**Background**
A supplier of street-cleaning equipment leases machines to towns and hospitals. Its crews disinfect benches, handrails and play areas on foot. It needs a battery cart that follows the walking operator, carries water and disinfectant, and feeds a hand spray lance. The crews also collect litter. Price matters, but downtime costs the supplier more: a middle-priced product.

**Goals**
- Carry 120 L of water and 10 L of disinfectant, 130 kg in all.
- Work 5 hours on one fill and one charge, moving about half the time.
- Keep the disinfectant neat until use; set its share from 0 to 5% while working.
- Let the operator spray 4 m from the cart.
- Follow at 5 km/h on the level and stop within 1 m.
- Climb short 15% ramps fully laden, and stay parked there.
- Be led by hand in tight places without pinning the operator, and be moved without power by 300 N of push.

**Constraints**
- Pass a 700 mm gate. Parked length at most 1,450 mm, height 1,300 mm.
- Turn round on a 3 m wide path; clear 50 mm obstacles; stay upright when turning on a 5% cross-fall.
- Empty mass with batteries at most 140 kg.
- 24 V supply, 500 W continuous for the whole cart.
- Carry the crews' own 40 L bin (base 216 x 320 mm, rim 288 x 390 mm, 472 mm high, up to 20 kg of litter), a 930 mm litter picker and a 580 mm lance, both with 14 mm shafts.
- Outdoor use in rain, 0 to 40 °C, with splashes of disinfectant.
- One emergency stop that ends all motion and spraying.
- 100 carts a year. The maker has the usual machine-building trades in house (cutting, forming, machining, joining, finishing, assembly) and regular suppliers of castings, mouldings, printed parts, electronics and drive components.

# The design

## What 130 kg of liquid does to a narrow cart

I budget 121 kg for the cart. With 130 kg of liquid and 20 kg of litter it weighs 271 kg, or 2,660 N.

- **15% ramp:** 2,660 x 0.148 = 394 N, plus 80 N of rolling drag at an assumed 3%. On a 130 mm wheel radius that is 62 Nm.
- **Front wheel:** the water gives 58 kg, the batteries 20 kg and the rest of the cart about 36 kg, so 1,100 N. Ramp and braking raise it to about 1,500 N. For kerbs I add 750 N rearward at the axle.
- **Spraying:** 120 L over 5 h is 0.4 L/min, which sets nozzle and pump.

## Three wheels, with the batteries under the water

| Choice | Taken | Rejected, and why |
|---|---|---|
| Running gear | Driven rear axle, one steered front wheel | Four wheels resist tipping better, but a 260 x 85 wheel turned 50° sweeps 254 mm, so a steered pair takes 508 mm of the width. They also need a rocking axle. Two driven wheels and a castor need two drives and two brakes, and the castor swings downhill on a cross-fall. |
| Batteries | Under the tank | Side by side behind the tank they add 224 mm to a parked length of 1,286 mm: 1,510 mm, over the limit. |
| Mixing | At the pump's inlet | In the tank, the strength is fixed for the whole fill. |
| Frame | Folded sheet tub | A tube frame needs separate panels to close the battery bay. |

The body is 424 mm wide, so that it passes between the rear tyres. The tank widens to 536 mm ahead of them. Its V-shaped bed stops it sliding fore and aft, and the rising slope leaves headroom over the battery terminals. Inside, 472 x 528 mm by a mean height of 515 mm is 128 L, less about 4 L for rounded edges.

The wheels are 260 mm because the gear case reaches 62 mm below the axle. That leaves 68 mm of clearance; a 200 mm wheel would leave 38 mm and fail.

## Drive and brake

A bought transaxle has a 400 W motor, 24:1 gearing and a differential. It gives 29 Nm rated and 78 Nm peak at the wheels, against 62 Nm on the ramp and 10 Nm on the level. At 122 rpm the cart runs at 6 km/h. The spring-applied brake gives 4 x 24 = 96 Nm, so it holds the ramp. A hand lever releases it and inhibits the drive.

## Steering by motor or by hand

Turning the front wheel on the spot takes about 0.7 x 1,100 N x 30 mm = 23 Nm, and 32 Nm at 1,500 N. A 10 Nm gear motor with a 24:72 tooth belt gives 28 Nm rated and 45 Nm peak. At the peak the belt pulls 45 / 0.0917 = 490 N and may carry 800 N.

A tooth clutch in the small pulley opens without current, so the tiller turns the fork freely by hand. In follow mode it closes. A switch at the hinge allows following only with the tiller raised.

The stem runs in two 30205 taper bearings. A kerb gives 750 N x 175 mm = 131 Nm at the lower one, 86 MPa in the 25 mm seat. Quenched and tempered, 42CrMo4 yields at 750 MPa, so it won't bend; fatigue at the collar's notch and the weld to the crown is still to be worked out.

The tiller's head has a recessed thumb rocker between two lobes. Switching strips stand 5.5 mm ahead of it on the upper lobe and 2.5 mm on the lower, so a body meets them first and the cart backs off. Each strip ends in a resistor that the controller watches, so a broken lead stops the cart; on a plain strip it would pass unnoticed.

## Keeping water away from the batteries

Water leaves by a sump outside the left side plate, the tank's lowest point. It passes a shut-off valve and a strainer to a diaphragm pump behind the rear bulkhead. A peristaltic pump adds up to 30 mL/min, 7.5% of the flow, through a check valve. A solenoid valve, closed without current, follows the 0.12 L accumulator, which would otherwise spray on for some seconds after an emergency stop. It draws 10 W while the cart works. No hose joint lies in the battery bay, and the tank's bed roofs it. The pressure line crosses the bay in one piece and climbs inside the right post to a coiled hose with 5 m reach.

## Materials and processes at 100 a year

Folding needs no dedicated tools, so most structure and covers are laser-cut and bent. The bends need inside radii of 1.5 to 5 mm for sheet of 1.2 to 4 mm. Only the tanks justify a mould.

| Pieces | Material | Process |
|---|---|---|
| Floor pan, side plates, rear module | S235, 2 to 5 mm | Laser, bend, weld, powder coat |
| Nose floor, fork, tiller cheeks | S355, 5 and 10 mm | Laser; drilled or reamed where needed |
| Column and tool posts | S355 tube | Saw, drill, weld |
| Nose wall and top, carrier, console case | DC01, 1.2 mm | Laser, bend, weld |
| Tank bed, deck plate, panel | 5052, 2 and 3 mm | Laser; bent where needed |
| Tanks | HDPE, 4 mm wall | Rotomoulding, then routed openings |
| Stem | 42CrMo4 | Turning, keyway milled |
| Bearing housing; steering head | 6061 | Turning; milling |
| Hose outlet | 316 | Turning |
| Tiller head shells | PA12 | Nylon powder printing |

Most coated pieces that nest get 0.4 mm a side. Rotomoulding asks for generous radii: 40 mm on the tank's side edges and 70 mm on its shoulders.

## Power, sensing and cables

Two 12 V 47 Ah blocks feed a 100 A fuse, then an isolator with a 60 A breaker that is reached from outside. The stop button opens both the traction contactor and the load rail: drives and pumps lose power, the spray valve shuts and the brake drops in. A laser scanner looks through a 32 mm slot in the nose, and two ultrasonic sensors look through the bumper. Three harnesses run up the left post, away from the pressure line in the right one. A slack loop serves the turning head.

## Assembly and service

The frame is welded and coated, then gets the axle module, electrics, batteries and pumps while the bay is open. The bed and tank close it. Steering, console, nose, tiller and carrier follow. The strainer bowl unscrews by hand from outside. Changing batteries means draining and lifting the tank, the price of low weight and short length. The buyer hasn't yet said whether he can bear that downtime; if not, a side plate needs a battery door, and the welded rail, rib, strap lug and tray edge in its way must move.

## Check against the brief

| Target | Result | Verdict |
|---|---|---|
| 120 L and 10 L | About 124 L and 10.8 L to the brim | Met |
| 5 h | Water: 120 / 0.4 = 300 min. Energy: about 250 W moving and 70 W standing, 800 of 1,128 Wh | Water met; energy to be worked out for aged batteries at 0 °C, then tested |
| 0 to 5% disinfectant, neat until use | 0 to 7.5%, from its own tank through a check valve | Met |
| 4 m from the cart | 5 m hose | Met |
| 5 km/h | 6 km/h | Met; tracking to be tested |
| Stop in 1 m | 738 N on 271 kg: 0.35 m from 5 km/h, plus reaction | To be tested on wet ground |
| 15% ramp | 62 of 78 Nm, or 64 at 133 kg empty; brake 96 Nm | Torque met; motor heating to be tested |
| 300 N push | 80 N rolling drag on the level | Gear drag to be tested |
| No pinning | Strips reverse the cart | To be tested |
| 700 mm gate | 630 mm over the shaft ends | Met, steering straight |
| 1,450 long, 1,300 high | 1,286 and 1,140 mm, tiller at 85° | Met |
| 3 m path | 2.5 m circle with the tiller level | Met |
| 50 mm obstacles | 68 mm under the gear case. To climb one from rest, the front wheel needs 1,100 x 102 / 80 = 1,400 N; the drive peaks at 78 / 0.13 = 600 N | Clearance met, climbing missed: wheel size and drive to be worked out anew |
| 5% cross-fall | Tips at about 0.3 g; turning is limited to 0.10 g. The slope adds 0.05 g and a full stop 0.28 x 270 / 785 = 0.10 g: 0.25 g in all. A limit of 0.15 g would leave no margin | 0.05 g to spare in a full stop; to be tested with the water surging. Missed if the tiller is thrown to full lock at 6 km/h: 0.43 g. Speed by hand must be capped at 2.9 km/h, which isn't in the model yet |
| 140 kg empty | Budget 121 kg; estimate 133 kg with bin and tools | To be weighed |
| 500 W continuous | About 250 W on the level | Met there; ramps draw about 1 kW briefly |
| Bin and tools | Retainers, stop and backrest; clips | Fit met; 1.2 mm deck under the full bin to be tested |
| Rain, splashes, 0 to 40 °C | Mostly sealed electrics, drained sheet work | To be tested with the buyer's disinfectant; motor heat at 40 °C to be worked out |
| Emergency stop | Cuts drives and pumps, and shuts the valve behind the accumulator; with the trigger held, the 0.15 L in the coiled hose gives up an assumed 3%: 4.5 mL, or 0.7 s of spray | Motion and spraying to be tested |
| Middle price | | Not costed; parts and hours to be priced before release |

The weak spots are the high water on three wheels, which holds the cart to 2.9 km/h at full lock, and the batteries under the tank. Scanner and strips are ordinary industrial parts, so the safety case still needs its own assessment.

## A laden cart loose among the public

One more need is missed, and it holds up the cart's release.

- **Collision:** the scanner must be safety-rated, sit low enough to see a child lying in the way and, in follow mode only, open the contactor itself. Such a scanner is larger and dearer, so its place and price have to be worked out. The model that follows doesn't have it.

design.py (build123d, millimetres) builds the pieces and their assembly, and ends with product, the parts list, where each made piece names the folder of its shop programs. Its other words: bodies: what moves as one, the first standing still; joins: how the copies of a body hold; joints: a tree, each at 0 in the pose drawn; stops: copies that meet at the end of a range; loops: pins that close a linkage; couples: gears, screws, belts and cables; rolls: how it runs on the floor; cables: drawn only; order: each copy with the way it comes from, and how far; show: about six seconds of the product at work; along: threaded on before the wire is fixed; carries: the load of its use; yearly: how many are made in a year; spec: the ratings, loads, sizes and flows of such a product; drives: what moves each axis; tools: tool points with their payload; unit: two parts of one bought reducer or screw. Part 1 of 5:

FILE: design.py
"""Follow-me sanitizing sprayer cart: 24 V, three wheels, 120 L of water and 10 L of disinfectant."""
import math
from functools import cache

from build123d import *

# Datum of all frame pieces: the ground under the middle of the rear axle; x forward, y to the left.


def sin(a): return math.sin(math.radians(a))
def cos(a): return math.cos(math.radians(a))
def tan(a): return math.tan(math.radians(a))
def asin(v): return math.degrees(math.asin(v))


SIDES = RIGHT, LEFT = -1, 1

# Sheet and holes
COVER_T, FRAME_T, PLATE_T, UPRIGHT_T, HEAVY_T, CROWN_T = 1.2, 2, 3, 4, 5, 10
BEND_R = {COVER_T: 1.5, FRAME_T: 2.5, PLATE_T: 3.5, UPRIGHT_T: 5}
CLEAR, TAPPING_PILOT = {3: 3.4, 4: 4.5, 5: 5.5, 6: 6.6, 8: 9}, 2.8
CLINCH_HOLE = {4: 5.4, 5: 6.4, 6: 8.7}
PITCH = {3: 0.5, 4: 0.7, 5: 0.8, 6: 1, 8: 1.25, 12: 1.75}
GROMMET_HOLE, GROMMET_BORE, BUSH_HOLE = 25, 19, 14  # the plugs pass the bare holes
NEST_PLAY = 0.4  # a side, between coated pieces that go into each other
G14, G38, G12 = (13.16, 1.337), (16.66, 1.337), (20.96, 1.814)  # pipe threads ISO 228: diameter, pitch

# Wheels
WHEEL_D, WHEEL_W, RIM_D, RIM_W = 260, 85, 100, 55  # tyre 3.00-4
AXLE_Z, WHEELBASE, TRACK = WHEEL_D / 2, 785, 540
SHAFT_D, HUB_IN, HUB_OUT, SHAFT_END = 20, 232, 294, 315
KEY_W, KEY_L, KEY_DEEP = 6, 25, 3.5  # DIN 6885 A

# Tub
BODY_Y, FLOOR_Z, TUB_X0, TUB_X1, LAP_X = 212, 108, 128, 626, 65
IN_Y, FLOOR_TOP = BODY_Y - FRAME_T, FLOOR_Z + FRAME_T
BULKHEAD_TOP = 530
VEE_X, VEE_Z, VEE_FLAT, VEE_ANGLE = 380, 293, 90, 19  # the notch that carries the tank
RAIL_X0, RAIL_X1, RAIL_W, RAIL_H, TUBE_WALL, TUBE_R = 145, 610, 20, 40, 2, 3
CRADLE_Y, CRADLE_HEM_Z, CRADLE_PLAY, CRADLE_TAB = BODY_Y + 6, 343, 0.6, 30
BOSS_D, BOSS_H, BOSS_HOLE = 40, 18, 28
HOSE_CLIP = (150, 269)
GUARD_X0, GUARD_X1, GUARD_Z, GUARD_SCREW = 632, 662, 185, (648, 216)

# Nose
KINK_X, TAPER, NOSE_X0, NOSE_X1, NOSE_Z0, NOSE_TOP = 690, 30, 623, 975, 280, 455
SKIRT_Z, SKIRT_TOP, SKIRT_TIP, SKIRT_NOTCH, SKIRT_END = 200, 345, 256, 171, 208  # the last three along the taper
NOSE_SCREW, BUMPER_SCREWS = (181, 322), [(55, 222), (114, 222)]  # along the taper, height
WINDOW_X, SCAN_SLOT, LAMP_SILL = 895, (360, 392), 400
NOSE_FLOOR_Z, NOSE_FLOOR_X1 = 288, 905
NOSE_FLOOR_TOP = NOSE_FLOOR_Z + HEAVY_T
GUSSET_X, GUSSET_W, GUSSET_H = KINK_X - 3, 55, NOSE_FLOOR_Z - SKIRT_Z
BUMPER_X1, SONAR_Y, SONAR_Z, SONAR_D = 972, 24, 243, 18
DECK_Y, DECK_X1, DECK_REAR_SCREW, DECK_FRONT_SCREW = 85, 930, (646, 32), (880, 50)
LEDGE_Y, LEDGE_Z, POST_PLAY = 45, NOSE_TOP - COVER_T - FRAME_T, 0.2
EAR_TOP, EAR_TOE, EAR_R = LEDGE_Z + FRAME_T / 2, KINK_X - 12, 8  # the side plates rise inside the nose and brace the column
SENSOR_X, SENSOR_Y, SENSOR_FOOT, SENSOR_SCREW_Y, SENSOR_LEAD_Y, SONAR_LEAD_Z = 900, 85, (881, 30), 18, 56, 314
SCANNER_Z, WORK_LIGHT_Z = 340, 425

# Rear module, carrier and bin
REAR_IN, REAR_X0, REAR_FLANGE, CARRIER_TOP = BODY_Y + NEST_PLAY, -195, 32, 540
REAR_Y = REAR_IN + PLATE_T
REAR_BOLTS, FENCE_SCREW = [(78, 303), (84, 257), (104, 193), (84, 135)], (6, 305)
PAD, PAD_Y, SADDLE_W, SADDLE_BOLT_X, SADDLE_FLOOR = 52, 185, 25, 38, 12  # square ends of the axle
SEAT_Z = AXLE_Z + PAD / 2
SHELF_Z, SHELF_X0, SHELF_LIP = 283, -174, 25
SHELF_TOP = SHELF_Z + FRAME_T
CARRIER_X0, CARRIER_X1, CARRIER_Z0, CARRIER_CHEEK, CARRIER_TOE = -200, 98, 238, 487, -146
CARRIER_Y = REAR_Y + 0.3 + COVER_T
TAIL_LAMP_Y, TAIL_LAMP_Z = 140, 514
RETAINER_X, RETAINER_L, RETAINER_H, RETAINER_BAR, RETAINER_Y = -69, 202, 197, 28, 178
RETAINER_PITCH, FOOT_L, FOOT_SCREW = 142, 34, 19
BIN_STOP_X, BIN_STOP_W, BIN_STOP_FOOT, BIN_STOP_SCREW_XS = 35, 190, 61, (58, 84)
BACKREST_W, BACKREST_Z0, BACKREST_LEAN, BACKREST_SCREW_Y, BACKREST_SCREW_ZS = 160, 430, 3, 60, (445, 520)
BIN_X, BIN_BASE, BIN_TOP, BIN_RIM, BIN_H, BIN_RIM_H = -87, (216, 320), (264, 366), (288, 390), 472, 37

# Tanks
TANK_L, TANK_Y, TANK_TOP, TANK_WALL, TANK_CROWN = 480, 268, 846, 4, 8
TANK_Z0, TANK_EDGE_R, TANK_SHOULDER_R, TANK_HEEL_R = VEE_Z + PLATE_T, 40, 70, 50
SEAM_Z, SEAM_W, SEAM_H = 578, 2, 0.5  # where the mould parts
SUMP_X, SUMP_Y, SUMP_L, SUMP_W, SUMP_Z, SUMP_R, SUMP_BLEND = 403, 255, 72, 60, 286, 8, 6  # the lowest point, outside the left side plate
LEVEL_AT = (225, 402)  # on the left face
NECK_Y, NECK_D, NECK_H = 120, 120, 22
NECK_PITCH, NECK_WALL, NECK_STEP, NECK_RELIEF = 4, 9, 4, (3, 9)
STRAP_PITCH, STRAP_W, STRAP_FOOT_Z, STRAP_BOLT_Y, STRAP_END_Y = 170, 35, 338, 283, 296
STRAP_XS, STRAP_Y = (VEE_X - STRAP_PITCH / 2, VEE_X + STRAP_PITCH / 2), TANK_Y + SEAM_H
LUG_W, LUG_H, LUG_TOP = 44, 22, 296
CAN_L, CAN_W, CAN_H, CAN_R, CAN_NECK_D, CAN_NECK_Y = 140, 416, 212, 20, 60, 60
CAN_PLAY, CAN_DIP_Y, CAN_BOSS, FILLER_HOLE = 1, -20, (-20, 60), 140
CAN_X = SHELF_X0 + FRAME_T + CAN_PLAY + CAN_L / 2

# Column and console
POST, POST_Y, POST_Z0, POST_TOP = 25, 162.5, 283, 1112
POST_X = TUB_X1 + POST / 2
CONSOLE_X0, CONSOLE_X1, CONSOLE_Y, CONSOLE_Z0, CONSOLE_TOP = TUB_X1 + POST, 775, POST_Y + POST / 2, 708, 993
CHIN_X, CHIN_Z, PANEL_SLOPE = 745, 742, 24
PANEL_FRONT_Z = CONSOLE_TOP - (CONSOLE_X1 - CONSOLE_X0) * tan(PANEL_SLOPE)
CONSOLE_SCREWS, PANEL_SCREW_Y, PANEL_SCREW_DROP = [(683, 903), (683, 764)], 100, 14
CONSOLE_CABLE_X, CONSOLE_CABLE_YS = 690, (0, 112, 150)  # tiller, nose and tub
SUPPLY_D, HARNESS_D, TIE_ZS = 7, 9, (480, 545, 610)  # three cables lie side by side on the front of the left post
FLASHER_Z, FLASHER_L, FLASHER_PITCH, FLASHER_LEAD, FLASHER_SHIFT = 948, 114, 96, 8, 3
OUTLET_D, OUTLET_L, OUTLET_FLANGE = 20.6, 34, 5
OUTLET_SCREW_DROP = (OUTLET_L - OUTLET_FLANGE) / 2
BOX_X0, DOOR_X, BOX_Y, BOX_Z0, BOX_Z1, BOX_SCREW_Y, BOX_SCREW_ZS = 716, 789, 148, 752, 912, 136, (780, 884)
BOX_X1 = DOOR_X - COVER_T
DOOR_PIVOT, LOCK_Z, KNOB_Z = 8, 886, 816
DOOR_OPEN, STAY_R = 65, 50
BOARD_PLATE_X, BOARD_PLATE_Z = 656, (753, 914)
BOARD_W, BOARD_H, BOARD_T, BOARD_Z, BOARD_SCREWS, STANDOFF_L = 170, 110, 2, 830, (160, 100), 8
PLUGS = {"supply": (67, -44), "tub": (48, -44), "nose": (8, -44), "tiller": (-26, -44), "stop": (-60, 44), "key": (-38, 44),
         "meter": (-16, 44), "follow": (22, 44), "dose": (44, 44), "right flasher": (-74, 20), "left flasher": (74, 20)}  # on the board
CONTROLS = {"stop": (44, -105), "key": (76, -25), "meter": (54, 45), "follow": (42, 125), "dose": (84, 120)}  # down the panel, across
CONTROL_HOLE, METER_HOLE, DOSE_TICKS, DOSE_SWEEP, TICK_RADII = 22.3, 52.4, 11, 270, (19, 24)

# Tool rack on the left side
TOOL_XS, TOOL_POST, TOOL_WALL, TOOL_POST_Y, TOOL_TOP, STAY_Z = (170, 348, 590), (30, 15), 1.5, 272, 895, 250
CLAMP_PLATE, CLAMP_PITCH, CLAMP_H, TOOL_D = 60, 44, 22, 14
TOOL_SHELF_TOP = FLOOR_Z + RAIL_H + PLATE_T
CLAMP_Y = TOOL_POST_Y + TOOL_POST[1] + PLATE_T
TOOL_Y, CLAMP_Z = CLAMP_Y + 12, TOOL_TOP - CLAMP_H / 2
PICKER_TOP, LANCE_L, GRIP_L = 1082, 580, 130

# Steering, about its own axis
STEER_LOCK, STEER_STOP = 50, 52
FORK_Y, CROWN_Z, CROWN_L, TAIL_W, TAIL_R = 50, 268, 70, 20, 98
PEG_D, PEG_L, LOCK_PEG_R = 16, 32, 88
LOCK_PEG_ANGLE = STEER_STOP + asin((TAIL_W + PEG_D) / 2 / LOCK_PEG_R)
FRONT_HUB_L, AXLE_THREAD_L = 75, 23
CONE_D, CUP_D, TAPER_T, COLLAR_D, STEM_D = 25, 52, 16.25, 35, 20  # bearings 30205
CUP_FIT = 0.03  # N7 in housing and hub; the cones slide on the stem, and the ring nuts preload them
COLLAR_TOP, CONE_TOP, PULLEY_Z, SENSOR_Z, STEM_TOP = 297, 361, 377, 420, 540
STEM_KEY_Z, SLIDING_FIT = 401, 0.02
HOUSING_D, HOUSING_H, HOUSING_PILOT, HOUSING_PCD, HOUSING_TAP = 92, 70, 60, 76, 14
MOTOR_PLATE_Z = NOSE_FLOOR_TOP + HOUSING_H
BELT_PITCH, BELT_TEETH, BELT_W, SMALL_TEETH, LARGE_TEETH = 8, 90, 20, 24, 72  # HTD 8M: it carries 800 N, and the peak torque pulls 490
BELT_CENTRES, BELT_ANGLE, BELT_SLIDE = 155.86, 230, (-8, 3)  # the motor plate slides in to lay the belt on, and out to tension it
STEER_MOTOR = (BELT_CENTRES * cos(BELT_ANGLE), BELT_CENTRES * sin(BELT_ANGLE))
MOTOR_PILOT, MOTOR_PCD, CAN_MOTOR_D, CLUTCH_ARM, ANCHOR_H = 32, 52, 52, 44, 70
ANCHOR_R = BELT_CENTRES - CLUTCH_ARM  # one post inside the belt's loop holds the arms of clutch and angle sensor
ANCHOR = (ANCHOR_R * cos(BELT_ANGLE), ANCHOR_R * sin(BELT_ANGLE))

# Steering head and tiller
HEAD_L, HEAD_W, HEAD_Z0, HEAD_TOP, HEAD_BOLT_ZS, HEAD_CABLE_Z = 65, 50, 466, 598, (482, 524), 562
HEAD_DOWELS, HEAD_CABLE_BORE = [(-19, 480), (19, 526)], 16
PIVOT_X, PIVOT_Z, TILLER_ANGLE, TILLER_MAX, TILLER_L, TILLER_D = 133, 571, 50, 85, 468, 25  # x from the steering axis
STRUT_DROP, STRUT_BACK, STRUT_TOP = 46, 20, 462
STRUT_FOOT = (PIVOT_X + STRUT_DROP * sin(TILLER_ANGLE) - STRUT_BACK * cos(TILLER_ANGLE), PIVOT_Z - STRUT_DROP * cos(TILLER_ANGLE) - STRUT_BACK * sin(TILLER_ANGLE))
STRUT_L = STRUT_BACK + STRUT_TOP
HUB_D, HUB_L, BUSH_D, PIVOT_D, PIN_D, SOCKET_FLOOR = 36, 46.6, 14, 12, 8, 10
STOP_R, STOP_D = 36, 18
STOP_ANGLE = TILLER_MAX + asin((TILLER_D + STOP_D) / 2 / STOP_R)
PEG_ANGLE = STOP_ANGLE + asin((PEG_D + STOP_D) / 2 / STOP_R)
STOP_AT = (PIVOT_X + STOP_R * cos(STOP_ANGLE), PIVOT_Z + STOP_R * sin(STOP_ANGLE))
BUZZER_AT, BUZZER_D = (87, 519), 62
RAISED_D, RAISED_PITCH, RAISED_R, RAISED_FROM = 12, 1, 30, 46  # the switch sees its flag from that angle of the tiller up to the stop
FLAG_R, FLAG_Y, FLAG_OVERRUN = 37, 15, 12
FLAG_SWEEP = TILLER_MAX - RAISED_FROM + FLAG_OVERRUN
RAISED_ANGLE = PEG_ANGLE + FLAG_SWEEP + RAISED_FROM
RAISED_AT = (PIVOT_X + RAISED_R * cos(RAISED_ANGLE), PIVOT_Z + RAISED_R * sin(RAISED_ANGLE))
SHELL_Y, LOBE_RS, TUBE_END, TILLER_LEAD_X, TILLER_LEAD_D = 32, (30, 27), 462, 50, 8
SHELL_SCREWS, ROCKER_AT = [(448, 0), (480, 14), (482, -55)], (486, -23)
BELLY_Y, BELLY_W, BELLY_T = 19, 10, 4

# Traction
STAGES = ((1.5, 15, 72), (1, 15, 75))  # module, pinion and wheel, from the axle up
GEAR_LINE, GEAR_CASE_Y, MOTOR_D, MOTOR_END_Y = 55, (60, 130), 100, -95
COUNTER_R = STAGES[0][0] * (STAGES[0][1] + STAGES[0][2]) / 2
ROTOR_R = COUNTER_R + STAGES[1][0] * (STAGES[1][1] + STAGES[1][2]) / 2
COUNTER_AT, ROTOR_AT = [(r * cos(GEAR_LINE), r * sin(GEAR_LINE)) for r in (COUNTER_R, ROTOR_R)]
AXLE_BEARING_YS = (-217, 48, 130, 205)
RELEASE_L, RELEASE_ANGLE, RELEASE_CAM, RELEASE_PITCH = 240, 20, (40, 10), 26  # the cam: diameter and thickness

# Pumps and electrics
PUMP_X, PUMP_Y, TRAIN_Z, PUMP_FEET, PUMP_FEET_Z = 78, -70, 325, (84, 70), 420
TRAIN = {"outlet": -165, "pump out": -105, "pump in": -35, "inlet": 5}  # faces along y
PRESSURE_Y, RISER_Z = TRAIN["outlet"] - 16, 250
STRAINER_AT, STRAINER_HOLE, SUCTION_CLIP_X, SUCTION_CLIP_FOOT = (96, 375), 22, 205, 15
DOSER_Y, DOSER_Z, DOSER_PITCH = 50, 455, 68
BATTERY, BATTERY_X, MAT_T, BAR_X, BAR_BOLT_Y = (224, 135, 175), 506, 2, 520, 150
BATTERY_PLAY, TRAY_H, FOAM_T, FOAM_SQUEEZE, PILLAR_D = 1.5, 20, 6, 2, 14
BATTERY_Z = FLOOR_TOP + COVER_T + MAT_T
BATTERY_TOP = BATTERY_Z + BATTERY[2]
BAR_Z = BATTERY_TOP + FOAM_T - FOAM_SQUEEZE
CHARGER_AT, CHARGER_SCREWS, INLET_X, INLET_D, EARTH_AT = (203, 190), (110, 60), 230, 24, (250, 135)
ISOLATOR_AT, ISOLATOR_SCREWS, ISOLATOR_BOSS = (530, 190), (44, 38), 38
DRIVER_AT, CONTACTOR_AT, FUSE_BOX_AT = (250, -80), (345, -130), (345, 25)
REAR_BOX_AT, NOSE_BOX_AT, COMPUTER_AT = (20, 160), (690, 10), (705, 118)
DRIVER_PITCH, CONTACTOR_PITCH, FUSE_BOX_PITCH, BOX_PITCH, COMPUTER_PITCH = 130, 60, 170, 78, 88
AXLE_CABLE_Z, AXLE_CABLE_YS, REAR_HARNESS, MOTOR_CABLE_HOLE = 136, (-115, -75, -40), (REAR_BOX_AT[1] + 14, 302), (652, -36)
REAR_GROMMETS = [*[(y, AXLE_CABLE_Z) for y in AXLE_CABLE_YS], (PRESSURE_Y, HOSE_CLIP[1]), REAR_HARNESS]
FRONT_GROMMETS, LEVEL_GROMMET = [(-POST_Y, RISER_Z + 4), (191, 318)], (LEVEL_AT[0], 296)

RIGHT_FLANK = Plane((KINK_X, -BODY_Y, 0), x_dir=(cos(TAPER), sin(TAPER), 0), z_dir=(sin(TAPER), -cos(TAPER), 0))
PANEL = Plane((CONSOLE_X0, 0, CONSOLE_TOP), x_dir=(cos(PANEL_SLOPE), 0, -sin(PANEL_SLOPE)), z_dir=(sin(PANEL_SLOPE), 0, cos(PANEL_SLOPE))).offset(FRAME_T)
BOARD = Plane((BOARD_PLATE_X + STANDOFF_L, 0, BOARD_Z), x_dir=(0, 1, 0), z_dir=(1, 0, 0))
UP, DOWN, AHEAD, BACK, TO_LEFT, TO_RIGHT = Vector(0, 0, 1), Vector(0, 0, -1), Vector(1, 0, 0), Vector(-1, 0, 0), Vector(0, 1, 0), Vector(0, -1, 0)
ON_BASE = (Align.CENTER, Align.CENTER, Align.MIN)


# ---------------------------------------------------------------- features

def outline(*corners):
    """A closed sketch through (x, y) or (x, y, radius)."""
    with BuildSketch() as sketch:
        Polygon(*[c[:2] for c in corners], align=None)
        for x, y, r in [c for c in corners if len(c) == 3]:
            fillet(sketch.vertices().sort_by_distance((x, y, 0))[0], r)
    return sketch.sketch


def strip(t, *line):
    """The section of bent sheet: one face runs along line, and the metal lies to its left."""
    ways = [(Vector(b) - Vector(a)).normalized() for a, b in zip(line, line[1:])]
    near, far = [], []
    for point, before, after in zip(line, ways[:1] + ways, ways + ways[-1:]):
        across = Vector(-before.Y - after.Y, before.X + after.X) * (t / (1 + before.dot(after)))
        turn = before.cross(after).Z
        radii = [(), ()] if abs(turn) < 1e-9 else [(BEND_R[t] + t,), (BEND_R[t],)][::1 if turn > 0 else -1]
        near.append((*point, *radii[0]))
        far.append((point[0] + across.X, point[1] + across.Y, *radii[1]))
    return outline(*near, *far[::-1])


def circles(d, *centres):
    with BuildSketch() as sketch:
        with Locations(*centres):
            Circle(d / 2)
    return sketch.sketch


def window(x0, y0, x1, y1, r=0):
    return outline(*[(x, y, r) if r else (x, y) for x, y in ((x0, y0), (x1, y0), (x1, y1), (x0, y1))])


def hull(*discs):
    """The band round discs (x, y, r), which are listed anticlockwise."""
    with BuildSketch() as sketch:
        touch = []
        for (x0, y0, r0), (x1, y1, r1) in zip(discs, discs[1:] + discs[:1]):
            out = math.degrees(math.atan2(y1 - y0, x1 - x0) - math.acos((r0 - r1) / math.hypot(x1 - x0, y1 - y0)))
            touch += [(x0 + r0 * cos(out), y0 + r0 * sin(out)), (x1 + r1 * cos(out), y1 + r1 * sin(out))]
        Polygon(*touch, align=None)
        for x, y, r in discs:
            with Locations((x, y)):
                Circle(r)
    return sketch.sketch


def cut(plane, sketch, depth=10):
    """Takes the sketch out of the piece, to that depth on both sides of the plane."""
    extrude(plane * sketch, amount=depth, both=True, mode=Mode.SUBTRACT)


def spin(*profile, on=Plane.XY, mode=Mode.ADD):
    """Revolves (radius, height) corners about the normal of a plane."""
    revolve(on * (Plane.XZ * outline(*profile)), Axis(on.origin, on.z_dir), mode=mode)


def rod(d, start, end, mode=Mode.ADD):
    way = Vector(end) - Vector(start)
    with Locations(Plane(start, z_dir=way)):
        Cylinder(d / 2, way.length, align=ON_BASE, mode=mode)


def bore(d, start, end):
    rod(d, start, end, Mode.SUBTRACT)


def drilled(d, mouth, depth, core=None):
    """A blind hole below the plane mouth, which ends in the point of a drill of the core's size."""
    core, below = (core or d) / 2, 0 if core is None else 3 * (d - core)
    spin((0, 0), (d / 2, 0), (d / 2, -depth), *([(core, -depth), (core, -depth - below)] if below else []), (0, -depth - below - core / tan(59)), on=mouth, mode=Mode.SUBTRACT)


def block(x0, x1, y0, y1, z0, z1, r=0, mode=Mode.ADD):
    extrude(Plane.XY.offset(z0) * window(x0, y0, x1, y1, r), amount=z1 - z0, mode=mode)


def hexagon(flats, z0, z1, on=Plane.XY, mode=Mode.ADD):
    extrude(on.offset(z0) * outline(*[(flats / 2 / cos(30) * cos(a), flats / 2 / cos(30) * sin(a)) for a in range(0, 360, 60)]), amount=z1 - z0, mode=mode)


def at_x(x): return Plane.YZ.offset(x)
def at_y(y): return Plane.XZ.offset(-y)
def at_z(z): return Plane.XY.offset(z)
def both(x, y): return [(x, -y), (x, y)]
def pair(middle, pitch): return [middle - pitch / 2, middle + pitch / 2]
def grid(middle, pitches): return [(x, y) for x in pair(middle[0], pitches[0]) for y in pair(middle[1], pitches[1])]
def ring_of(pcd, first=45, middle=(0, 0)): return [(middle[0] + pcd / 2 * cos(first + 90 * k), middle[1] + pcd / 2 * sin(first + 90 * k)) for k in range(4)]
def vee(x): return VEE_Z + max(abs(x - VEE_X) - VEE_FLAT / 2, 0) * tan(VEE_ANGLE)
def flank(x, out=0): return BODY_Y + out / cos(TAPER) - (x - KINK_X) * tan(TAPER)
def kink(out): return KINK_X + out * tan(TAPER / 2)
def belt_slot(x, y, d, way=1): return hull(*[(x + way * s * cos(BELT_ANGLE), y + way * s * sin(BELT_ANGLE), d / 2) for s in BELT_SLIDE])


def flank_plane(side):
    """The tapered face of a side plate: x runs forward along it, y is the height."""
    return RIGHT_FLANK if side == RIGHT else Plane((KINK_X, BODY_Y, 0), x_dir=(cos(TAPER), -sin(TAPER), 0), z_dir=(-sin(TAPER), -cos(TAPER), 0))


def box_tube(w, h, wall, length):
    with BuildPart() as tube:
        with BuildSketch():
            RectangleRounded(w, h, TUBE_R)
            RectangleRounded(w - 2 * wall, h - 2 * wall, TUBE_R - wall, mode=Mode.SUBTRACT)
        extrude(amount=length)
    return tube.part


def sleeve(inner, outer, length):
    with BuildPart() as ring:
        Cylinder(outer / 2, length, align=ON_BASE)
        Cylinder(inner / 2, length, align=ON_BASE, mode=Mode.SUBTRACT)
    return ring.part


# ---------------------------------------------------------------- frame

def side_plate(side):
    inner = [(LAP_X, -BODY_Y), (KINK_X, -BODY_Y), (KINK_X + SKIRT_TIP * cos(TAPER), -BODY_Y + SKIRT_TIP * sin(TAPER))]
    x0, x1, (rear, front) = TUB_X0 + FRAME_T, TUB_X1 - FRAME_T, pair(VEE_X, VEE_FLAT)
    keel, tab = BEND_R[PLATE_T] + PLATE_T, PLATE_T - 0.5
    tabs = [[(a, vee(a)), (a, vee(a) + tab), (b, vee(b) + tab), (b, vee(b))] for a, b in (pair(x, CRADLE_TAB) for x in STRAP_XS)]
    with BuildPart() as plate:
        extrude(at_z(FLOOR_Z) * strip(FRAME_T, *inner), amount=BULKHEAD_TOP - FLOOR_Z)
        cut(at_y(0), outline((x0, 600), (x0, vee(x0)), *tabs[0], (rear, VEE_Z, keel), (front, VEE_Z, keel), *tabs[1],
                             (x1, vee(x1)), (x1, EAR_TOP), (CONSOLE_X0, EAR_TOP), (EAR_TOE, SKIRT_TOP, EAR_R), (1000, SKIRT_TOP), (1000, 600)), 300)
        cut(at_y(0), outline((TUB_X1 - 50, FLOOR_Z - 10), (TUB_X1 - 50, FLOOR_Z), (TUB_X1 + 22, FLOOR_Z, 40), (KINK_X - 12, SKIRT_Z, 10), (1000, SKIRT_Z), (1000, FLOOR_Z - 10)), 300)
        cut(RIGHT_FLANK, outline((SKIRT_TIP + 10, SKIRT_Z + 4), (SKIRT_TIP, SKIRT_Z + 4), (SKIRT_NOTCH, NOSE_Z0 + 2), (SKIRT_END, NOSE_Z0 + 2), (SKIRT_END, 400), (SKIRT_TIP + 10, 400)))
        cut(RIGHT_FLANK, circles(CLEAR[6], *BUMPER_SCREWS))
        cut(RIGHT_FLANK, circles(CLINCH_HOLE[5], NOSE_SCREW))
        face = at_y(-BODY_Y)
        cut(face, circles(CLEAR[8], *REAR_BOLTS, GUARD_SCREW))
        if side == RIGHT:
            cut(face, circles(CLEAR[6], HOSE_CLIP))
        else:  # the charger with its inlet, the isolator, the strainer and the level sensor's lead
            cut(face, circles(CLEAR[5], *grid(CHARGER_AT, CHARGER_SCREWS), *grid(ISOLATOR_AT, ISOLATOR_SCREWS)))
            for d, spot in ((INLET_D + 0.5, (INLET_X, CHARGER_AT[1])), (ISOLATOR_BOSS + 0.5, ISOLATOR_AT), (STRAINER_HOLE, STRAINER_AT), (GROMMET_HOLE, LEVEL_GROMMET)):
                cut(face, circles(d, spot))
            mirror(about=Plane.XZ, mode=Mode.REPLACE)
    return plate.part


def make_right_side_plate(): return side_plate(RIGHT)
def make_left_side_plate(): return side_plate(LEFT)


FLOOR_SCREWS = [*[(DRIVER_AT[0], y) for y in pair(DRIVER_AT[1], DRIVER_PITCH)], *[(x, CONTACTOR_AT[1]) for x in pair(CONTACTOR_AT[0], CONTACTOR_PITCH)],
                *[(FUSE_BOX_AT[0], y) for y in pair(FUSE_BOX_AT[1], FUSE_BOX_PITCH)]]
PUMP_STUDS, DOSER_STUDS = grid((PUMP_Y, PUMP_FEET_Z), PUMP_FEET), [(y, DOSER_Z) for y in pair(DOSER_Y, DOSER_PITCH)]


def make_floor_pan():
    """The floor of the battery bay, with both bulkheads."""
    with BuildPart() as pan:
        extrude(at_y(0) * strip(FRAME_T, (TUB_X0, BULKHEAD_TOP), (TUB_X0, FLOOR_Z), (TUB_X1, FLOOR_Z), (TUB_X1, LEDGE_Z), (TUB_X1 + FOOT_L, LEDGE_Z)), amount=IN_Y, both=True)
        for side in SIDES:  # the ledge's middle carries the nose's top; its ends are welded to the posts and the side plates' ears
            cut(at_x(TUB_X1), window(side * LEDGE_Y, LEDGE_Z - 6, side * (CONSOLE_Y + POST_PLAY), NOSE_TOP), 50)
            cut(at_z(LEDGE_Z), window(CONSOLE_X0, side * POST_Y, KINK_X, side * BODY_Y))
        cut(at_z(LEDGE_Z), circles(CLINCH_HOLE[6], *both(*DECK_REAR_SCREW)), 4)
        for x, holes in ((TUB_X0, REAR_GROMMETS), (TUB_X1, FRONT_GROMMETS)):
            cut(at_x(x), circles(GROMMET_HOLE, *holes))
        cut(at_x(TUB_X0), circles(5, *PUMP_STUDS, *DOSER_STUDS))
        cut(at_z(FLOOR_Z), circles(CLINCH_HOLE[5], *FLOOR_SCREWS))
        cut(at_z(FLOOR_Z), circles(5, EARTH_AT))
        cut(at_z(FLOOR_Z), circles(CLEAR[8], *both(BAR_X, BAR_BOLT_Y), *both(VEE_X, IN_Y - 30)))  # clamp bolts and drains
    return pan.part


LOCK_PEGS = both(WHEELBASE - LOCK_PEG_R * cos(LOCK_PEG_ANGLE), LOCK_PEG_R * sin(LOCK_PEG_ANGLE))
NOSE_BOX_SCREWS = [(x, at[1]) for at, pitch in ((NOSE_BOX_AT, BOX_PITCH), (COMPUTER_AT, COMPUTER_PITCH)) for x in pair(at[0], pitch)]


def make_nose_floor():
    half = [(TUB_X1, IN_Y), (kink(-FRAME_T), IN_Y, 10), (NOSE_FLOOR_X1, flank(NOSE_FLOOR_X1, -FRAME_T), 10)]
    with BuildPart() as floor:
        extrude(at_z(NOSE_FLOOR_Z) * outline(*[(x, -y, *r) for x, y, *r in half], *half[::-1]), amount=HEAVY_T)
        top = at_z(NOSE_FLOOR_TOP)
        for side in SIDES:
            near, far = pair(side * POST_Y, POST + 2 * POST_PLAY)
            cut(top, window(TUB_X1 - 1, near, TUB_X1 + POST + POST_PLAY, far))
        cut(top, circles(HOUSING_PILOT + 0.5, (WHEELBASE, 0)))
        cut(top, circles(CLEAR[8], *ring_of(HOUSING_PCD, middle=(WHEELBASE, 0))))
        cut(top, belt_slot(WHEELBASE + STEER_MOTOR[0], STEER_MOTOR[1], CAN_MOTOR_D + 4))
        cut(top, circles(BUSH_HOLE, MOTOR_CABLE_HOLE))
        cut(top, circles(PEG_D + 0.3, *LOCK_PEGS))
        cut(top, circles(5, *NOSE_BOX_SCREWS, *both(*SENSOR_FOOT)))  # tapped M5
    return floor.part


def make_nose_gusset():
    """Braces a skirt against the nose's floor where it turns inward"""
    toe = 8
    with BuildPart() as gusset:
        extrude(outline((toe, 0), (GUSSET_W, 0), (GUSSET_W, toe), (toe, GUSSET_H), (0, GUSSET_H), (0, toe)), amount=PLATE_T / 2, both=True)
    return gusset.part


def make_side_rail(): return box_tube(RAIL_W, RAIL_H, TUBE_WALL, RAIL_X1 - RAIL_X0)
def make_top_bar(): return box_tube(POST, POST, TUBE_WALL, 2 * POST_Y - POST)


def post_holes(side):
    """(diameter, height, the way that the wall faces, offset across it)."""
    out, front = (0, side, 0), (1, 0, 0)
    flasher = [*[(TAPPING_PILOT, z, out, 0) for z in pair(FLASHER_Z, FLASHER_PITCH)], (FLASHER_LEAD, FLASHER_Z, out, FLASHER_SHIFT), (FLASHER_LEAD, FLASHER_Z, front, side * FLASHER_SHIFT)]
    return flasher + ([(CLEAR[3], POST_TOP - OUTLET_SCREW_DROP, (-1, 0, 0), 0)] if side == RIGHT else [])


def post_hole_mouth(z, way, across):
    return Vector(way) * (POST / 2) + Vector(across * abs(way[1]), across * abs(way[0]), z - POST_Z0)


def post(side):
    with BuildPart() as tube:
        add(box_tube(POST, POST, TUBE_WALL, POST_TOP - POST_Z0))
        for d, z, way, across in post_holes(side):
            mouth = post_hole_mouth(z, way, across)
            bore(d, mouth, mouth - Vector(way) * (TUBE_WALL + 1))
    return tube.part


def make_right_post(): return post(RIGHT)
def make_left_post(): return post(LEFT)


def channel(t): return strip(t, (LUG_W / 2, -LUG_H), (LUG_W / 2, 0), (-LUG_W / 2, 0), (-LUG_W / 2, -LUG_H))


def make_strap_lug():
    with BuildPart() as lug:
        extrude(at_y(0) * channel(PLATE_T), amount=STRAP_END_Y - BODY_Y)
        cut(at_z(0), circles(CLEAR[8], (0, BODY_Y - STRAP_BOLT_Y)))
    return lug.part


def make_side_rib():
    """Stands inside a side plate with its legs on those of a strap lug, and takes the lug's moment to the floor and the cradle"""
    with BuildPart() as rib:
        extrude(channel(FRAME_T), amount=LUG_TOP - FLOOR_TOP)
        cut(at_y(0), circles(12, (0, 0)), FRAME_T + 1)  # drain
    return rib.part


def make_cradle():
    """The tank's bed, and the roof of the battery bay: water runs off its edges. It lies on the side plates and props them by their tabs; the straps hold it down under the tank"""
    x0, x1 = TUB_X0 + FRAME_T + CRADLE_PLAY, TUB_X1 - FRAME_T - CRADLE_PLAY
    ends, slot = (x0 + PLATE_T, x1 - PLATE_T), CRADLE_TAB / 2 / cos(VEE_ANGLE) + CRADLE_PLAY

    def slope(x, way): return Plane((x, 0, vee(x)), x_dir=(way * cos(VEE_ANGLE), 0, sin(VEE_ANGLE)), z_dir=(-way * sin(VEE_ANGLE), 0, cos(VEE_ANGLE)))

    with BuildPart() as cradle:
        extrude(at_y(0) * strip(PLATE_T, (ends[0], CRADLE_HEM_Z), *[(x, vee(x)) for x in (ends[0], *pair(VEE_X, VEE_FLAT), ends[1])], (ends[1], CRADLE_HEM_Z)), amount=CRADLE_Y, both=True)
        for way, end, strap_x in zip(SIDES, (x0 + 16, x1 - 16), STRAP_XS):
            for side in SIDES:
                cut(slope(end, way), window(-2, side * (IN_Y - 2), 30, side * (CRADLE_Y + 1)), 40)  # the end flanges go down between the side plates
                cut(slope(strap_x, way), window(-slot, side * (IN_Y - CRADLE_PLAY), slot + PLATE_T * tan(VEE_ANGLE), side * (BODY_Y + CRADLE_PLAY)))
    return cradle.part


def make_battery_tray():
    x, y = BATTERY[0] / 2 + BATTERY_PLAY + COVER_T, BATTERY[1] + 1.5 * BATTERY_PLAY + COVER_T
    corner = BEND_R[COVER_T] + COVER_T + 1
    with BuildPart() as tray:
        extrude(at_y(0) * strip(COVER_T, (-x, TRAY_H), (-x, 0), (x, 0), (x, TRAY_H)), amount=y - corner, both=True)
        extrude(at_x(0) * strip(COVER_T, (-y, TRAY_H), (-y, 0), (y, 0), (y, TRAY_H)), amount=x - corner, both=True)
    return tray.part


def make_battery_mat():
    with BuildPart() as mat:
        with BuildSketch():
            RectangleRounded(BATTERY[0] - 4, 2 * BATTERY[1] - 4, 6)
        extrude(amount=MAT_T)
    return mat.part


def make_battery_bar():
    with BuildPart() as bar:
        extrude(at_y(0) * strip(FRAME_T, (-18, 16), (-18, 0), (18, 0), (18, 16)), amount=BAR_BOLT_Y + 14, both=True)
        cut(at_z(0), circles(CLEAR[8], *both(0, BAR_BOLT_Y)))
    return bar.part


def make_battery_pillar(): return sleeve(PILLAR_D - 2 * TUBE_WALL, PILLAR_D, BAR_Z - FLOOR_TOP)


def make_motor_guard():
    """Ties the side plates' skirts together behind the steering motor, under the hose; only its screws show."""
    top, y = GUARD_SCREW[1] + 14, IN_Y - NEST_PLAY
    with BuildPart() as guard:
        extrude(at_x(GUARD_X0) * strip(FRAME_T, (-y, top), (-y, GUARD_Z), (y, GUARD_Z), (y, top)), amount=GUARD_X1 - GUARD_X0)
        cut(at_y(0), circles(CLEAR[8], GUARD_SCREW), BODY_Y)
    return guard.part


def make_tool_shelf():
    x0, x1, edge = TOOL_XS[0] - 20, TOOL_XS[2] + 20, TOOL_Y + 12
    with BuildPart() as shelf:
        extrude(at_z(TOOL_SHELF_TOP - PLATE_T) * outline((x0, BODY_Y), (x1, BODY_Y), (x1, edge, 12), (x0, edge, 12)), amount=PLATE_T)
        for left, right in ((TOOL_XS[0] + 55, TOOL_XS[1] - 55), (TOOL_XS[1] + 55, TOOL_XS[2] - 30)):
            cut(at_z(TOOL_SHELF_TOP), window(left, BODY_Y + RAIL_W + 10, right, edge - 14, 10))
        cut(at_z(TOOL_SHELF_TOP), circles(CLEAR[4], (SUCTION_CLIP_X, SUMP_Y + SUCTION_CLIP_FOOT)))
    return shelf.part


def make_tool_post(): return box_tube(*TOOL_POST, TOOL_WALL, TOOL_TOP - TOOL_SHELF_TOP)
def make_post_stay(): return box_tube(*TOOL_POST, TOOL_WALL, TOOL_POST_Y - BODY_Y - RAIL_W)


def make_clamp_plate():
    with BuildPart() as plate:
        extrude(window(-CLAMP_PLATE / 2, CLAMP_H / 2 - CLAMP_PLATE, CLAMP_PLATE / 2, CLAMP_H / 2, 4), amount=PLATE_T)
        cut(at_z(0), circles(CLEAR[4], *[(x, 0) for x in pair(0, CLAMP_PITCH)]))
    return plate.part


# ---------------------------------------------------------------- rear module

RETAINER_SCREWS = [(x, side * (RETAINER_Y + FOOT_SCREW)) for side in SIDES for x in pair(RETAINER_X, RETAINER_PITCH)]
BIN_STOP_SCREWS = [(x, side * (RETAINER_Y + FOOT_SCREW)) for side in SIDES for x in BIN_STOP_SCREW_XS]


def rear_plate(side):
    top, notch = CARRIER_TOP - COVER_T, PAD / 2 + 4
    with BuildPart() as plate:
        extrude(at_x(REAR_X0) * strip(PLATE_T, (REAR_FLANGE - REAR_Y, top), (-REAR_Y, top), (-REAR_Y, FLOOR_Z)), amount=TUB_X0 - REAR_X0)
        face = at_y(-REAR_Y)
        cut(face, outline((-250, 250), (-95, 250, 10), (-62, SEAT_Z), (notch, SEAT_Z, 3), (notch, 0), (-250, 0)))
        cut(face, outline((-170, 320, 12), (-115, 320, 12), (55, 505, 12), (-170, 505, 12)))  # lightened under the carrier
        cut(face, circles(CLEAR[8], *REAR_BOLTS))
        cut(face, circles(CLEAR[6], FENCE_SCREW))
        cut(at_z(top), circles(CLINCH_HOLE[6], *RETAINER_SCREWS[:2], *BIN_STOP_SCREWS[:2]), 4)
        if side == LEFT:
            cut(face, circles(STRAINER_HOLE, STRAINER_AT))
            mirror(about=Plane.XZ, mode=Mode.REPLACE)
    return plate.part


def make_right_rear_plate(): return rear_plate(RIGHT)
def make_left_rear_plate(): return rear_plate(LEFT)


def make_axle_seat():
    reach = REAR_IN - PAD_Y
    with BuildPart() as seat:
        extrude(outline((-56, -reach), (56, -reach), (56, 20, 8), (-56, 20, 8)), amount=HEAVY_T)
        cut(at_z(0), circles(CLEAR[8], *[(x, 0) for x in pair(0, 2 * SADDLE_BOLT_X)]))
    return seat.part


SADDLE_L, SADDLE_H = 2 * SADDLE_BOLT_X + 24, SADDLE_FLOOR + PAD - 0.2


def make_axle_saddle():
    with BuildPart() as saddle:
        Box(SADDLE_L, SADDLE_W, SADDLE_H, align=ON_BASE)
        cut(at_y(0), window(-PAD / 2 - 0.1, SADDLE_FLOOR, PAD / 2 + 0.1, SADDLE_H + 1), SADDLE_W)
        cut(at_z(0), circles(CLEAR[8], *[(x, 0) for x in pair(0, 2 * SADDLE_BOLT_X)]), SADDLE_H)
    return saddle.part


REAR_BOX_SCREWS = [(REAR_BOX_AT[0], y) for y in pair(REAR_BOX_AT[1], BOX_PITCH)]


def make_pump_shelf():
    with BuildPart() as shelf:
        extrude(at_y(0) * strip(FRAME_T, (SHELF_X0, SHELF_Z + SHELF_LIP), (SHELF_X0, SHELF_Z), (TUB_X0 - 2, SHELF_Z)), amount=REAR_IN, both=True)
        for side in SIDES:
            cut(at_z(SHELF_Z), window(LAP_X - 5, side * (POST_Y if side == RIGHT else IN_Y - 3), TUB_X0 + 20, side * (BODY_Y + 20), 4))
        cut(at_z(SHELF_Z), circles(CLINCH_HOLE[5], *REAR_BOX_SCREWS))
        for y in pair(0, CAN_W / 2 - 20):  # spills drain under the disinfectant tank
            cut(at_z(SHELF_Z), window(CAN_X - 38, y - 70, CAN_X + 38, y + 70, 12))
    return shelf.part


def make_can_fence():
    """Holds the disinfectant tank against the shelf's lip; only its screws show."""
    x0, x1 = CAN_X + CAN_L / 2 + CAN_PLAY, FENCE_SCREW[0] + 14
    with BuildPart() as fence:
        extrude(at_z(FENCE_SCREW[1] - 17) * strip(FRAME_T, (x1, BODY_Y), (x0, BODY_Y), (x0, -BODY_Y), (x1, -BODY_Y)), amount=34)
        cut(at_y(0), circles(CLINCH_HOLE[6], FENCE_SCREW), REAR_Y)
    return fence.part


def make_carrier():
    with BuildPart() as carrier:
        extrude(at_x(CARRIER_X0 + COVER_T) * strip(COVER_T, (CARRIER_Y, CARRIER_Z0), (CARRIER_Y, CARRIER_TOP), (-CARRIER_Y, CARRIER_TOP), (-CARRIER_Y, CARRIER_Z0)), amount=CARRIER_X1 - CARRIER_X0 - COVER_T)
        cut(at_y(0), outline((CARRIER_X1, CARRIER_CHEEK), (CARRIER_TOE, CARRIER_Z0), (CARRIER_TOE, 0), (CARRIER_X1, 0)), 300)
        top = at_z(CARRIER_TOP)
        cut(top, circles(CLEAR[6], *RETAINER_SCREWS, *BIN_STOP_SCREWS))
        cut(top, circles(FILLER_HOLE, (CAN_X, CAN_NECK_Y)))  # room for a gloved hand round the disinfectant tank's cap
    return carrier.part


def make_carrier_rib():
    """Carries the bin across the carrier, just ahead of the filler hole"""
    x, under = CAN_X + FILLER_HOLE / 2 + 5, CARRIER_TOP - COVER_T
    with BuildPart() as rib:
        extrude(at_y(0) * strip(FRAME_T, (x + 20, under - 14), (x + 20, under), (x, under)), amount=REAR_Y - REAR_FLANGE - 3, both=True)
    return rib.part


BACKREST_SCREWS = [(side * BACKREST_SCREW_Y, z) for side in SIDES for z in BACKREST_SCREW_ZS]


def make_carrier_back():
    half = [(CARRIER_Y, CARRIER_Z0), (CARRIER_Y, CARRIER_TOP, BEND_R[COVER_T] + COVER_T)]
    with BuildPart() as back:
        extrude(at_x(CARRIER_X0) * outline(*half, *[(-y, *rest) for y, *rest in half[::-1]]), amount=COVER_T)
        cut(at_x(CARRIER_X0), circles(CONTROL_HOLE, *[(side * TAIL_LAMP_Y, TAIL_LAMP_Z) for side in SIDES]))
        cut(at_x(CARRIER_X0), circles(CLINCH_HOLE[6], *BACKREST_SCREWS))
    return back.part


def make_bin_backrest():
    """Stops the bin at the rear, as high as the retainers, and leans with its wall"""
    knee, top = CARRIER_TOP + 7, CARRIER_TOP + RETAINER_H
    with BuildPart() as rest:
        extrude(at_y(0) * strip(UPRIGHT_T, (CARRIER_X0, BACKREST_Z0), (CARRIER_X0, knee), (CARRIER_X0 - (top - knee) * tan(BACKREST_LEAN), top)), amount=BACKREST_W / 2, both=True)
        fillet(rest.edges().filter_by(lambda edge: abs(edge.length - UPRIGHT_T) < 0.01), 10)
        cut(at_x(CARRIER_X0), circles(CLEAR[6], *BACKREST_SCREWS))
    return rest.part


def upright(width):
    """An angle that stands on the carrier: its face on y = 0, its foot toward -y."""
    with BuildPart() as angle:
        extrude(at_x(0) * strip(UPRIGHT_T, (-FOOT_L, 0), (0, 0), (0, RETAINER_H)), amount=width / 2, both=True)
        fillet(angle.edges().filter_by(Axis.Y).group_by(Axis.Z)[-1], 4)
    return angle.part


def make_bin_retainer():
    with BuildPart() as retainer:
        add(upright(RETAINER_L))
        cut(at_z(0), circles(CLEAR[6], *[(x, -FOOT_SCREW) for x in pair(0, RETAINER_PITCH)]))
        cut(at_y(0), window(RETAINER_BAR - RETAINER_L / 2, RETAINER_BAR, RETAINER_L / 2 - RETAINER_BAR, RETAINER_H - RETAINER_BAR, 4))
    return retainer.part


def make_bin_stop():
    with BuildPart() as stop:
        add(upright(BIN_STOP_W))
        block(-IN_Y, IN_Y, -BIN_STOP_FOOT, -BEND_R[UPRIGHT_T] - UPRIGHT_T - 3, 0, UPRIGHT_T, 4)  # the foot reaches both rear plates
        cut(at_z(0), circles(CLEAR[6], *[(y, BIN_STOP_X - x) for x, y in BIN_STOP_SCREWS]))
    return stop.part


# ---------------------------------------------------------------- tanks

def sump(inset):
    """It runs up the tank's left face to the seam, so that the lower half of the mould draws off"""
    with BuildPart() as well:
        block(*pair(SUMP_X - VEE_X, SUMP_L - 2 * inset), *pair(SUMP_Y, SUMP_W - 2 * inset), SUMP_Z + inset, SEAM_Z + 20 - inset)
        fillet(well.edges(), SUMP_R - inset)
    return well.part


@cache
def water_tank_body(inset=0):
    """The tank as its mould has it, or the room inside; x from the middle of the V."""
    half, foot = TANK_L / 2 - inset, inset / cos(VEE_ANGLE)
    heel = (half - TANK_CROWN, vee(VEE_X + half - TANK_CROWN) + PLATE_T / cos(VEE_ANGLE) + foot)
    flat = (VEE_FLAT / 2 - (PLATE_T + inset) * tan(VEE_ANGLE / 2), TANK_Z0 + inset)
    top = (heel[0], TANK_TOP - inset)
    with BuildPart() as tank:
        with BuildSketch(Plane.XZ) as side:
            with BuildLine():
                for way in SIDES:
                    Polyline(*[(way * x, z) for x, z in ((0, flat[1]), flat, heel)])
                    ThreePointArc((way * heel[0], heel[1]), (way * half, (heel[1] + top[1]) / 2), (way * top[0], top[1]))
                    Line((way * top[0], top[1]), (0, top[1]))
            make_face()
            for (x, z), r in ((flat, 100), (heel, TANK_HEEL_R), (top, TANK_SHOULDER_R)):
                fillet([side.vertices().sort_by_distance((way * x, z, 0))[0] for way in SIDES], r - inset)
        extrude(amount=TANK_Y - inset, both=True)
        fillet([edge for face in tank.faces().filter_by(Axis.Y) for edge in face.edges()], TANK_EDGE_R - inset)
        add(sump(inset))
        fillet(tank.edges(Select.NEW), SUMP_BLEND + inset)
        if not inset:
            block(*pair(0, TANK_L + 2 * SEAM_H), -STRAP_Y, STRAP_Y, *pair(SEAM_Z, SEAM_W), TANK_EDGE_R + SEAM_H)
    return tank.part


def make_water_tank():
    with BuildPart() as tank:
        add(water_tank_body())
        add(water_tank_body(TANK_WALL), mode=Mode.SUBTRACT)
        cut(at_z(TANK_TOP), circles(NECK_D - 2 * NECK_STEP, *both(0, NECK_Y)))
        cut(at_z(SUMP_Z), circles(BOSS_HOLE, (SUMP_X - VEE_X, SUMP_Y)))  # outlet
        cut(at_y(TANK_Y), circles(BOSS_HOLE, (LEVEL_AT[0] - VEE_X, LEVEL_AT[1])))  # level sensor
    return tank.part


@cache
def can_body(inset=0):
    with BuildPart() as can:
        with Locations((0, 0, inset)):
            Box(CAN_L - 2 * inset, CAN_W - 2 * inset, CAN_H - 2 * inset, align=ON_BASE)
        fillet(can.edges(), CAN_R - inset)
    return can.part


def make_disinfectant_tank():
    with BuildPart() as can:
        add(can_body())
        add(can_body(TANK_WALL), mode=Mode.SUBTRACT)
        cut(at_z(CAN_H), circles(CAN_NECK_D - 2 * NECK_STEP, (0, CAN_NECK_Y)))
        cut(at_z(CAN_H), circles(6, (0, CAN_DIP_Y)))
        cut(at_x(CAN_L / 2), circles(BOSS_HOLE, CAN_BOSS))
    return can.part


def neck_profile(d):
    """From the spigot over flange, relief and thread to the mouth."""
    r, spigot, flange = d / 2, d / 2 - NECK_STEP, d / 2 + NECK_STEP
    (low, high), root = NECK_RELIEF, r - 0.65 * NECK_PITCH
    return [(spigot - 0.5, -TANK_WALL), (spigot, 0.5 - TANK_WALL), (spigot, 0), (flange, 0), (flange, low), (root, low), (root, high), (r, high), (r, NECK_H - 2.5), (r - 2.5, NECK_H)]


def neck(d):
    """A threaded filler neck, spin welded into a tank's top."""
    with BuildPart() as ring:
        spin((d / 2 - NECK_WALL, -TANK_WALL), *neck_profile(d), (d / 2 - NECK_WALL, NECK_H))
    return ring.part


def make_tank_neck(): return neck(NECK_D)

def make_can_neck(): return neck(CAN_NECK_D)


def make_tank_boss():
    """Spin welded into a tank's wall; tapped G1/2"""
    with BuildPart() as boss:
        spin((G12[0] / 2, -TANK_WALL), (BOSS_HOLE / 2 - 0.5, -TANK_WALL), (BOSS_HOLE / 2, 0.5 - TANK_WALL), (BOSS_HOLE / 2, 0), (BOSS_D / 2, 0), (BOSS_D / 2, BOSS_H - 1), (BOSS_D / 2 - 1, BOSS_H), (G12[0] / 2, BOSS_H))
    return boss.part


def make_tank_strap():
    y, top = STRAP_Y + FRAME_T, TANK_TOP + FRAME_T
    r, foot = BEND_R[FRAME_T], STRAP_FOOT_Z + FRAME_T
    outer = [(STRAP_END_Y, foot), (y, foot, r), (y, top, TANK_EDGE_R + FRAME_T)]
    inner = [(STRAP_Y, TANK_TOP, TANK_EDGE_R), (STRAP_Y, STRAP_FOOT_Z, r + FRAME_T), (STRAP_END_Y, STRAP_FOOT_Z)]
    mirrored = lambda corners: [(-y, *rest) for y, *rest in corners[::-1]]
    with BuildPart() as strap:
        extrude(at_x(0) * outline(*outer, *mirrored(outer), *mirrored(inner), *inner), amount=STRAP_W / 2, both=True)
        cut(at_z(foot), circles(CLEAR[8], *both(0, STRAP_BOLT_Y)))
    return strap.part


def make_strap_shoe():
    """Lies on a strap's foot under the bolt's head, and bears right up to the bend"""
    with BuildPart() as shoe:
        block(*pair(0, STRAP_W), STRAP_BOLT_Y - STRAP_END_Y, STRAP_BOLT_Y - STRAP_Y - FRAME_T - BEND_R[FRAME_T], 0, HEAVY_T, 2)
        cut(at_z(0), circles(CLEAR[8], (0, 0)))
    return shoe.part


# ---------------------------------------------------------------- nose

def prow(out, tip, *start):
    """The line in plan that runs out from the side plates' faces, from the right round the tip to the left."""
    half = [*start, (tip, flank(tip, out))]
    return [(x, -y) for x, y in half] + half[::-1]


NOSE_Y = BODY_Y + NEST_PLAY + COVER_T  # the nose passes the side plates' ears and seats on their taper
NOSE_LINE = prow(COVER_T, NOSE_X1, (NOSE_X0, NOSE_Y), (kink(COVER_T) - NEST_PLAY / tan(TAPER), NOSE_Y))


def make_nose_wall():
    start = (WINDOW_X - KINK_X) / cos(TAPER)
    with BuildPart() as wall:
        extrude(at_z(NOSE_Z0) * strip(COVER_T, *NOSE_LINE), amount=NOSE_TOP - COVER_T - NOSE_Z0)
        cut(at_x(NOSE_X1), window(-flank(NOSE_X1) - 10, SCAN_SLOT[0], flank(NOSE_X1) + 10, NOSE_TOP + 10))
        for side in SIDES:
            cut(flank_plane(side), window(start, SCAN_SLOT[0], start + 110, NOSE_TOP + 10, 5))
            cut(flank_plane(side), circles(CLEAR[5], NOSE_SCREW))
    return wall.part


def make_lamp_sill():
    """Parts the nose's window into the scanner's slot and the lamp's opening."""
    x = WINDOW_X + COVER_T * sin(TAPER)
    with BuildPart() as sill:
        extrude(at_z(SCAN_SLOT[1]) * strip(PLATE_T, *prow(COVER_T, NOSE_X1, (x, flank(x, COVER_T)))), amount=LAMP_SILL - SCAN_SLOT[1])
    return sill.part


def make_nose_top():
    r = BEND_R[COVER_T] + COVER_T
    with BuildPart() as top:
        extrude(at_z(NOSE_TOP - COVER_T) * outline(NOSE_LINE[0], *[(*corner, r) for corner in NOSE_LINE[1:-1]], NOSE_LINE[-1]), amount=COVER_T)
        face = at_z(NOSE_TOP)
        for side, play, ahead in ((RIGHT, 1, 1), (LEFT, 3, HARNESS_D + 2)):  # it slides on from the front, round the posts, the harnesses and the stem
            near, far = pair(side * POST_Y, POST + 2 * play)
            cut(face, window(NOSE_X0 - 10, near, CONSOLE_X0 + ahead, far, 2))
        cut(face, hull((NOSE_X0 - 20, 0, 15), (WHEELBASE, 0, 15)))
        cut(face, circles(CLEAR[6], *both(*DECK_REAR_SCREW)))
        cut(face, circles(CLINCH_HOLE[6], *both(*DECK_FRONT_SCREW)))
    return top.part


def make_deck_plate():
    half = [(TUB_X1 + 4, DECK_Y, 8), (DECK_X1 - 40, DECK_Y, 20), (DECK_X1, DECK_Y - 40 * tan(TAPER), 8)]
    with BuildPart() as deck:
        extrude(at_z(NOSE_TOP) * outline(*[(x, -y, r) for x, y, r in half], *half[::-1]), amount=PLATE_T)
        cut(at_z(NOSE_TOP), circles(STEM_D + 3, (WHEELBASE, 0)))
        cut(at_z(NOSE_TOP), circles(CLEAR[6], *both(*DECK_REAR_SCREW), *both(*DECK_FRONT_SCREW)))
    return deck.part


def make_bumper():
    x0 = KINK_X + 30
    with BuildPart() as bumper:
        extrude(at_z(SKIRT_Z) * strip(FRAME_T, *prow(-FRAME_T, BUMPER_X1, (x0, flank(x0, -FRAME_T)))), amount=NOSE_FLOOR_Z - 3 - SKIRT_Z)
        for side in SIDES:
            cut(flank_plane(side), circles(CLINCH_HOLE[6], *BUMPER_SCREWS))
        cut(at_x(BUMPER_X1), circles(SONAR_D + 0.3, *[(side * SONAR_Y, SONAR_Z) for side in SIDES]))
    return bumper.part


SENSOR_SCREWS = [(side * SENSOR_SCREW_Y, z) for z in (SCANNER_Z, WORK_LIGHT_Z) for side in SIDES]
SENSOR_LEADS = [(SENSOR_LEAD_Y, z) for z in (SONAR_LEAD_Z, SCANNER_Z, WORK_LIGHT_Z)]


def make_sensor_bracket():
    """The back wall of the nose's window: it keeps fingers and spray from the steering belt."""
    face = SENSOR_X + FRAME_T
    with BuildPart() as bracket:
        extrude(at_y(0) * strip(FRAME_T, (face - FOOT_L, NOSE_FLOOR_TOP), (face, NOSE_FLOOR_TOP), (face, WORK_LIGHT_Z + 21)), amount=SENSOR_Y, both=True)
        cut(at_z(NOSE_FLOOR_TOP), circles(CLEAR[5], *both(*SENSOR_FOOT)))
        cut(at_x(face), circles(BUSH_HOLE, *SENSOR_LEADS))
        cut(at_x(face), circles(CLEAR[4], *SENSOR_SCREWS))
    return bracket.part


# ---------------------------------------------------------------- console

REAR_PANEL_SCREWS = [(side * PANEL_SCREW_Y, CONSOLE_TOP - PANEL_SCREW_DROP - 2) for side in SIDES]
FRONT_PANEL_SCREWS = [(side * PANEL_SCREW_Y, PANEL_FRONT_Z - PANEL_SCREW_DROP) for side in SIDES]
BOX_SCREWS = [(side * BOX_SCREW_Y, z) for side in SIDES for z in BOX_SCREW_ZS]
CONSOLE_IN, FLASHER_HOLES = CONSOLE_Y - COVER_T, [(side * (POST_Y + FLASHER_SHIFT), FLASHER_Z) for side in SIDES]
DOOR_AT = (DOOR_X - DOOR_PIVOT, BOX_Z0 + COVER_T + DOOR_PIVOT)
DOOR_RIVETS = [DOOR_AT, (DOOR_AT[0], DOOR_AT[1] + STAY_R)]
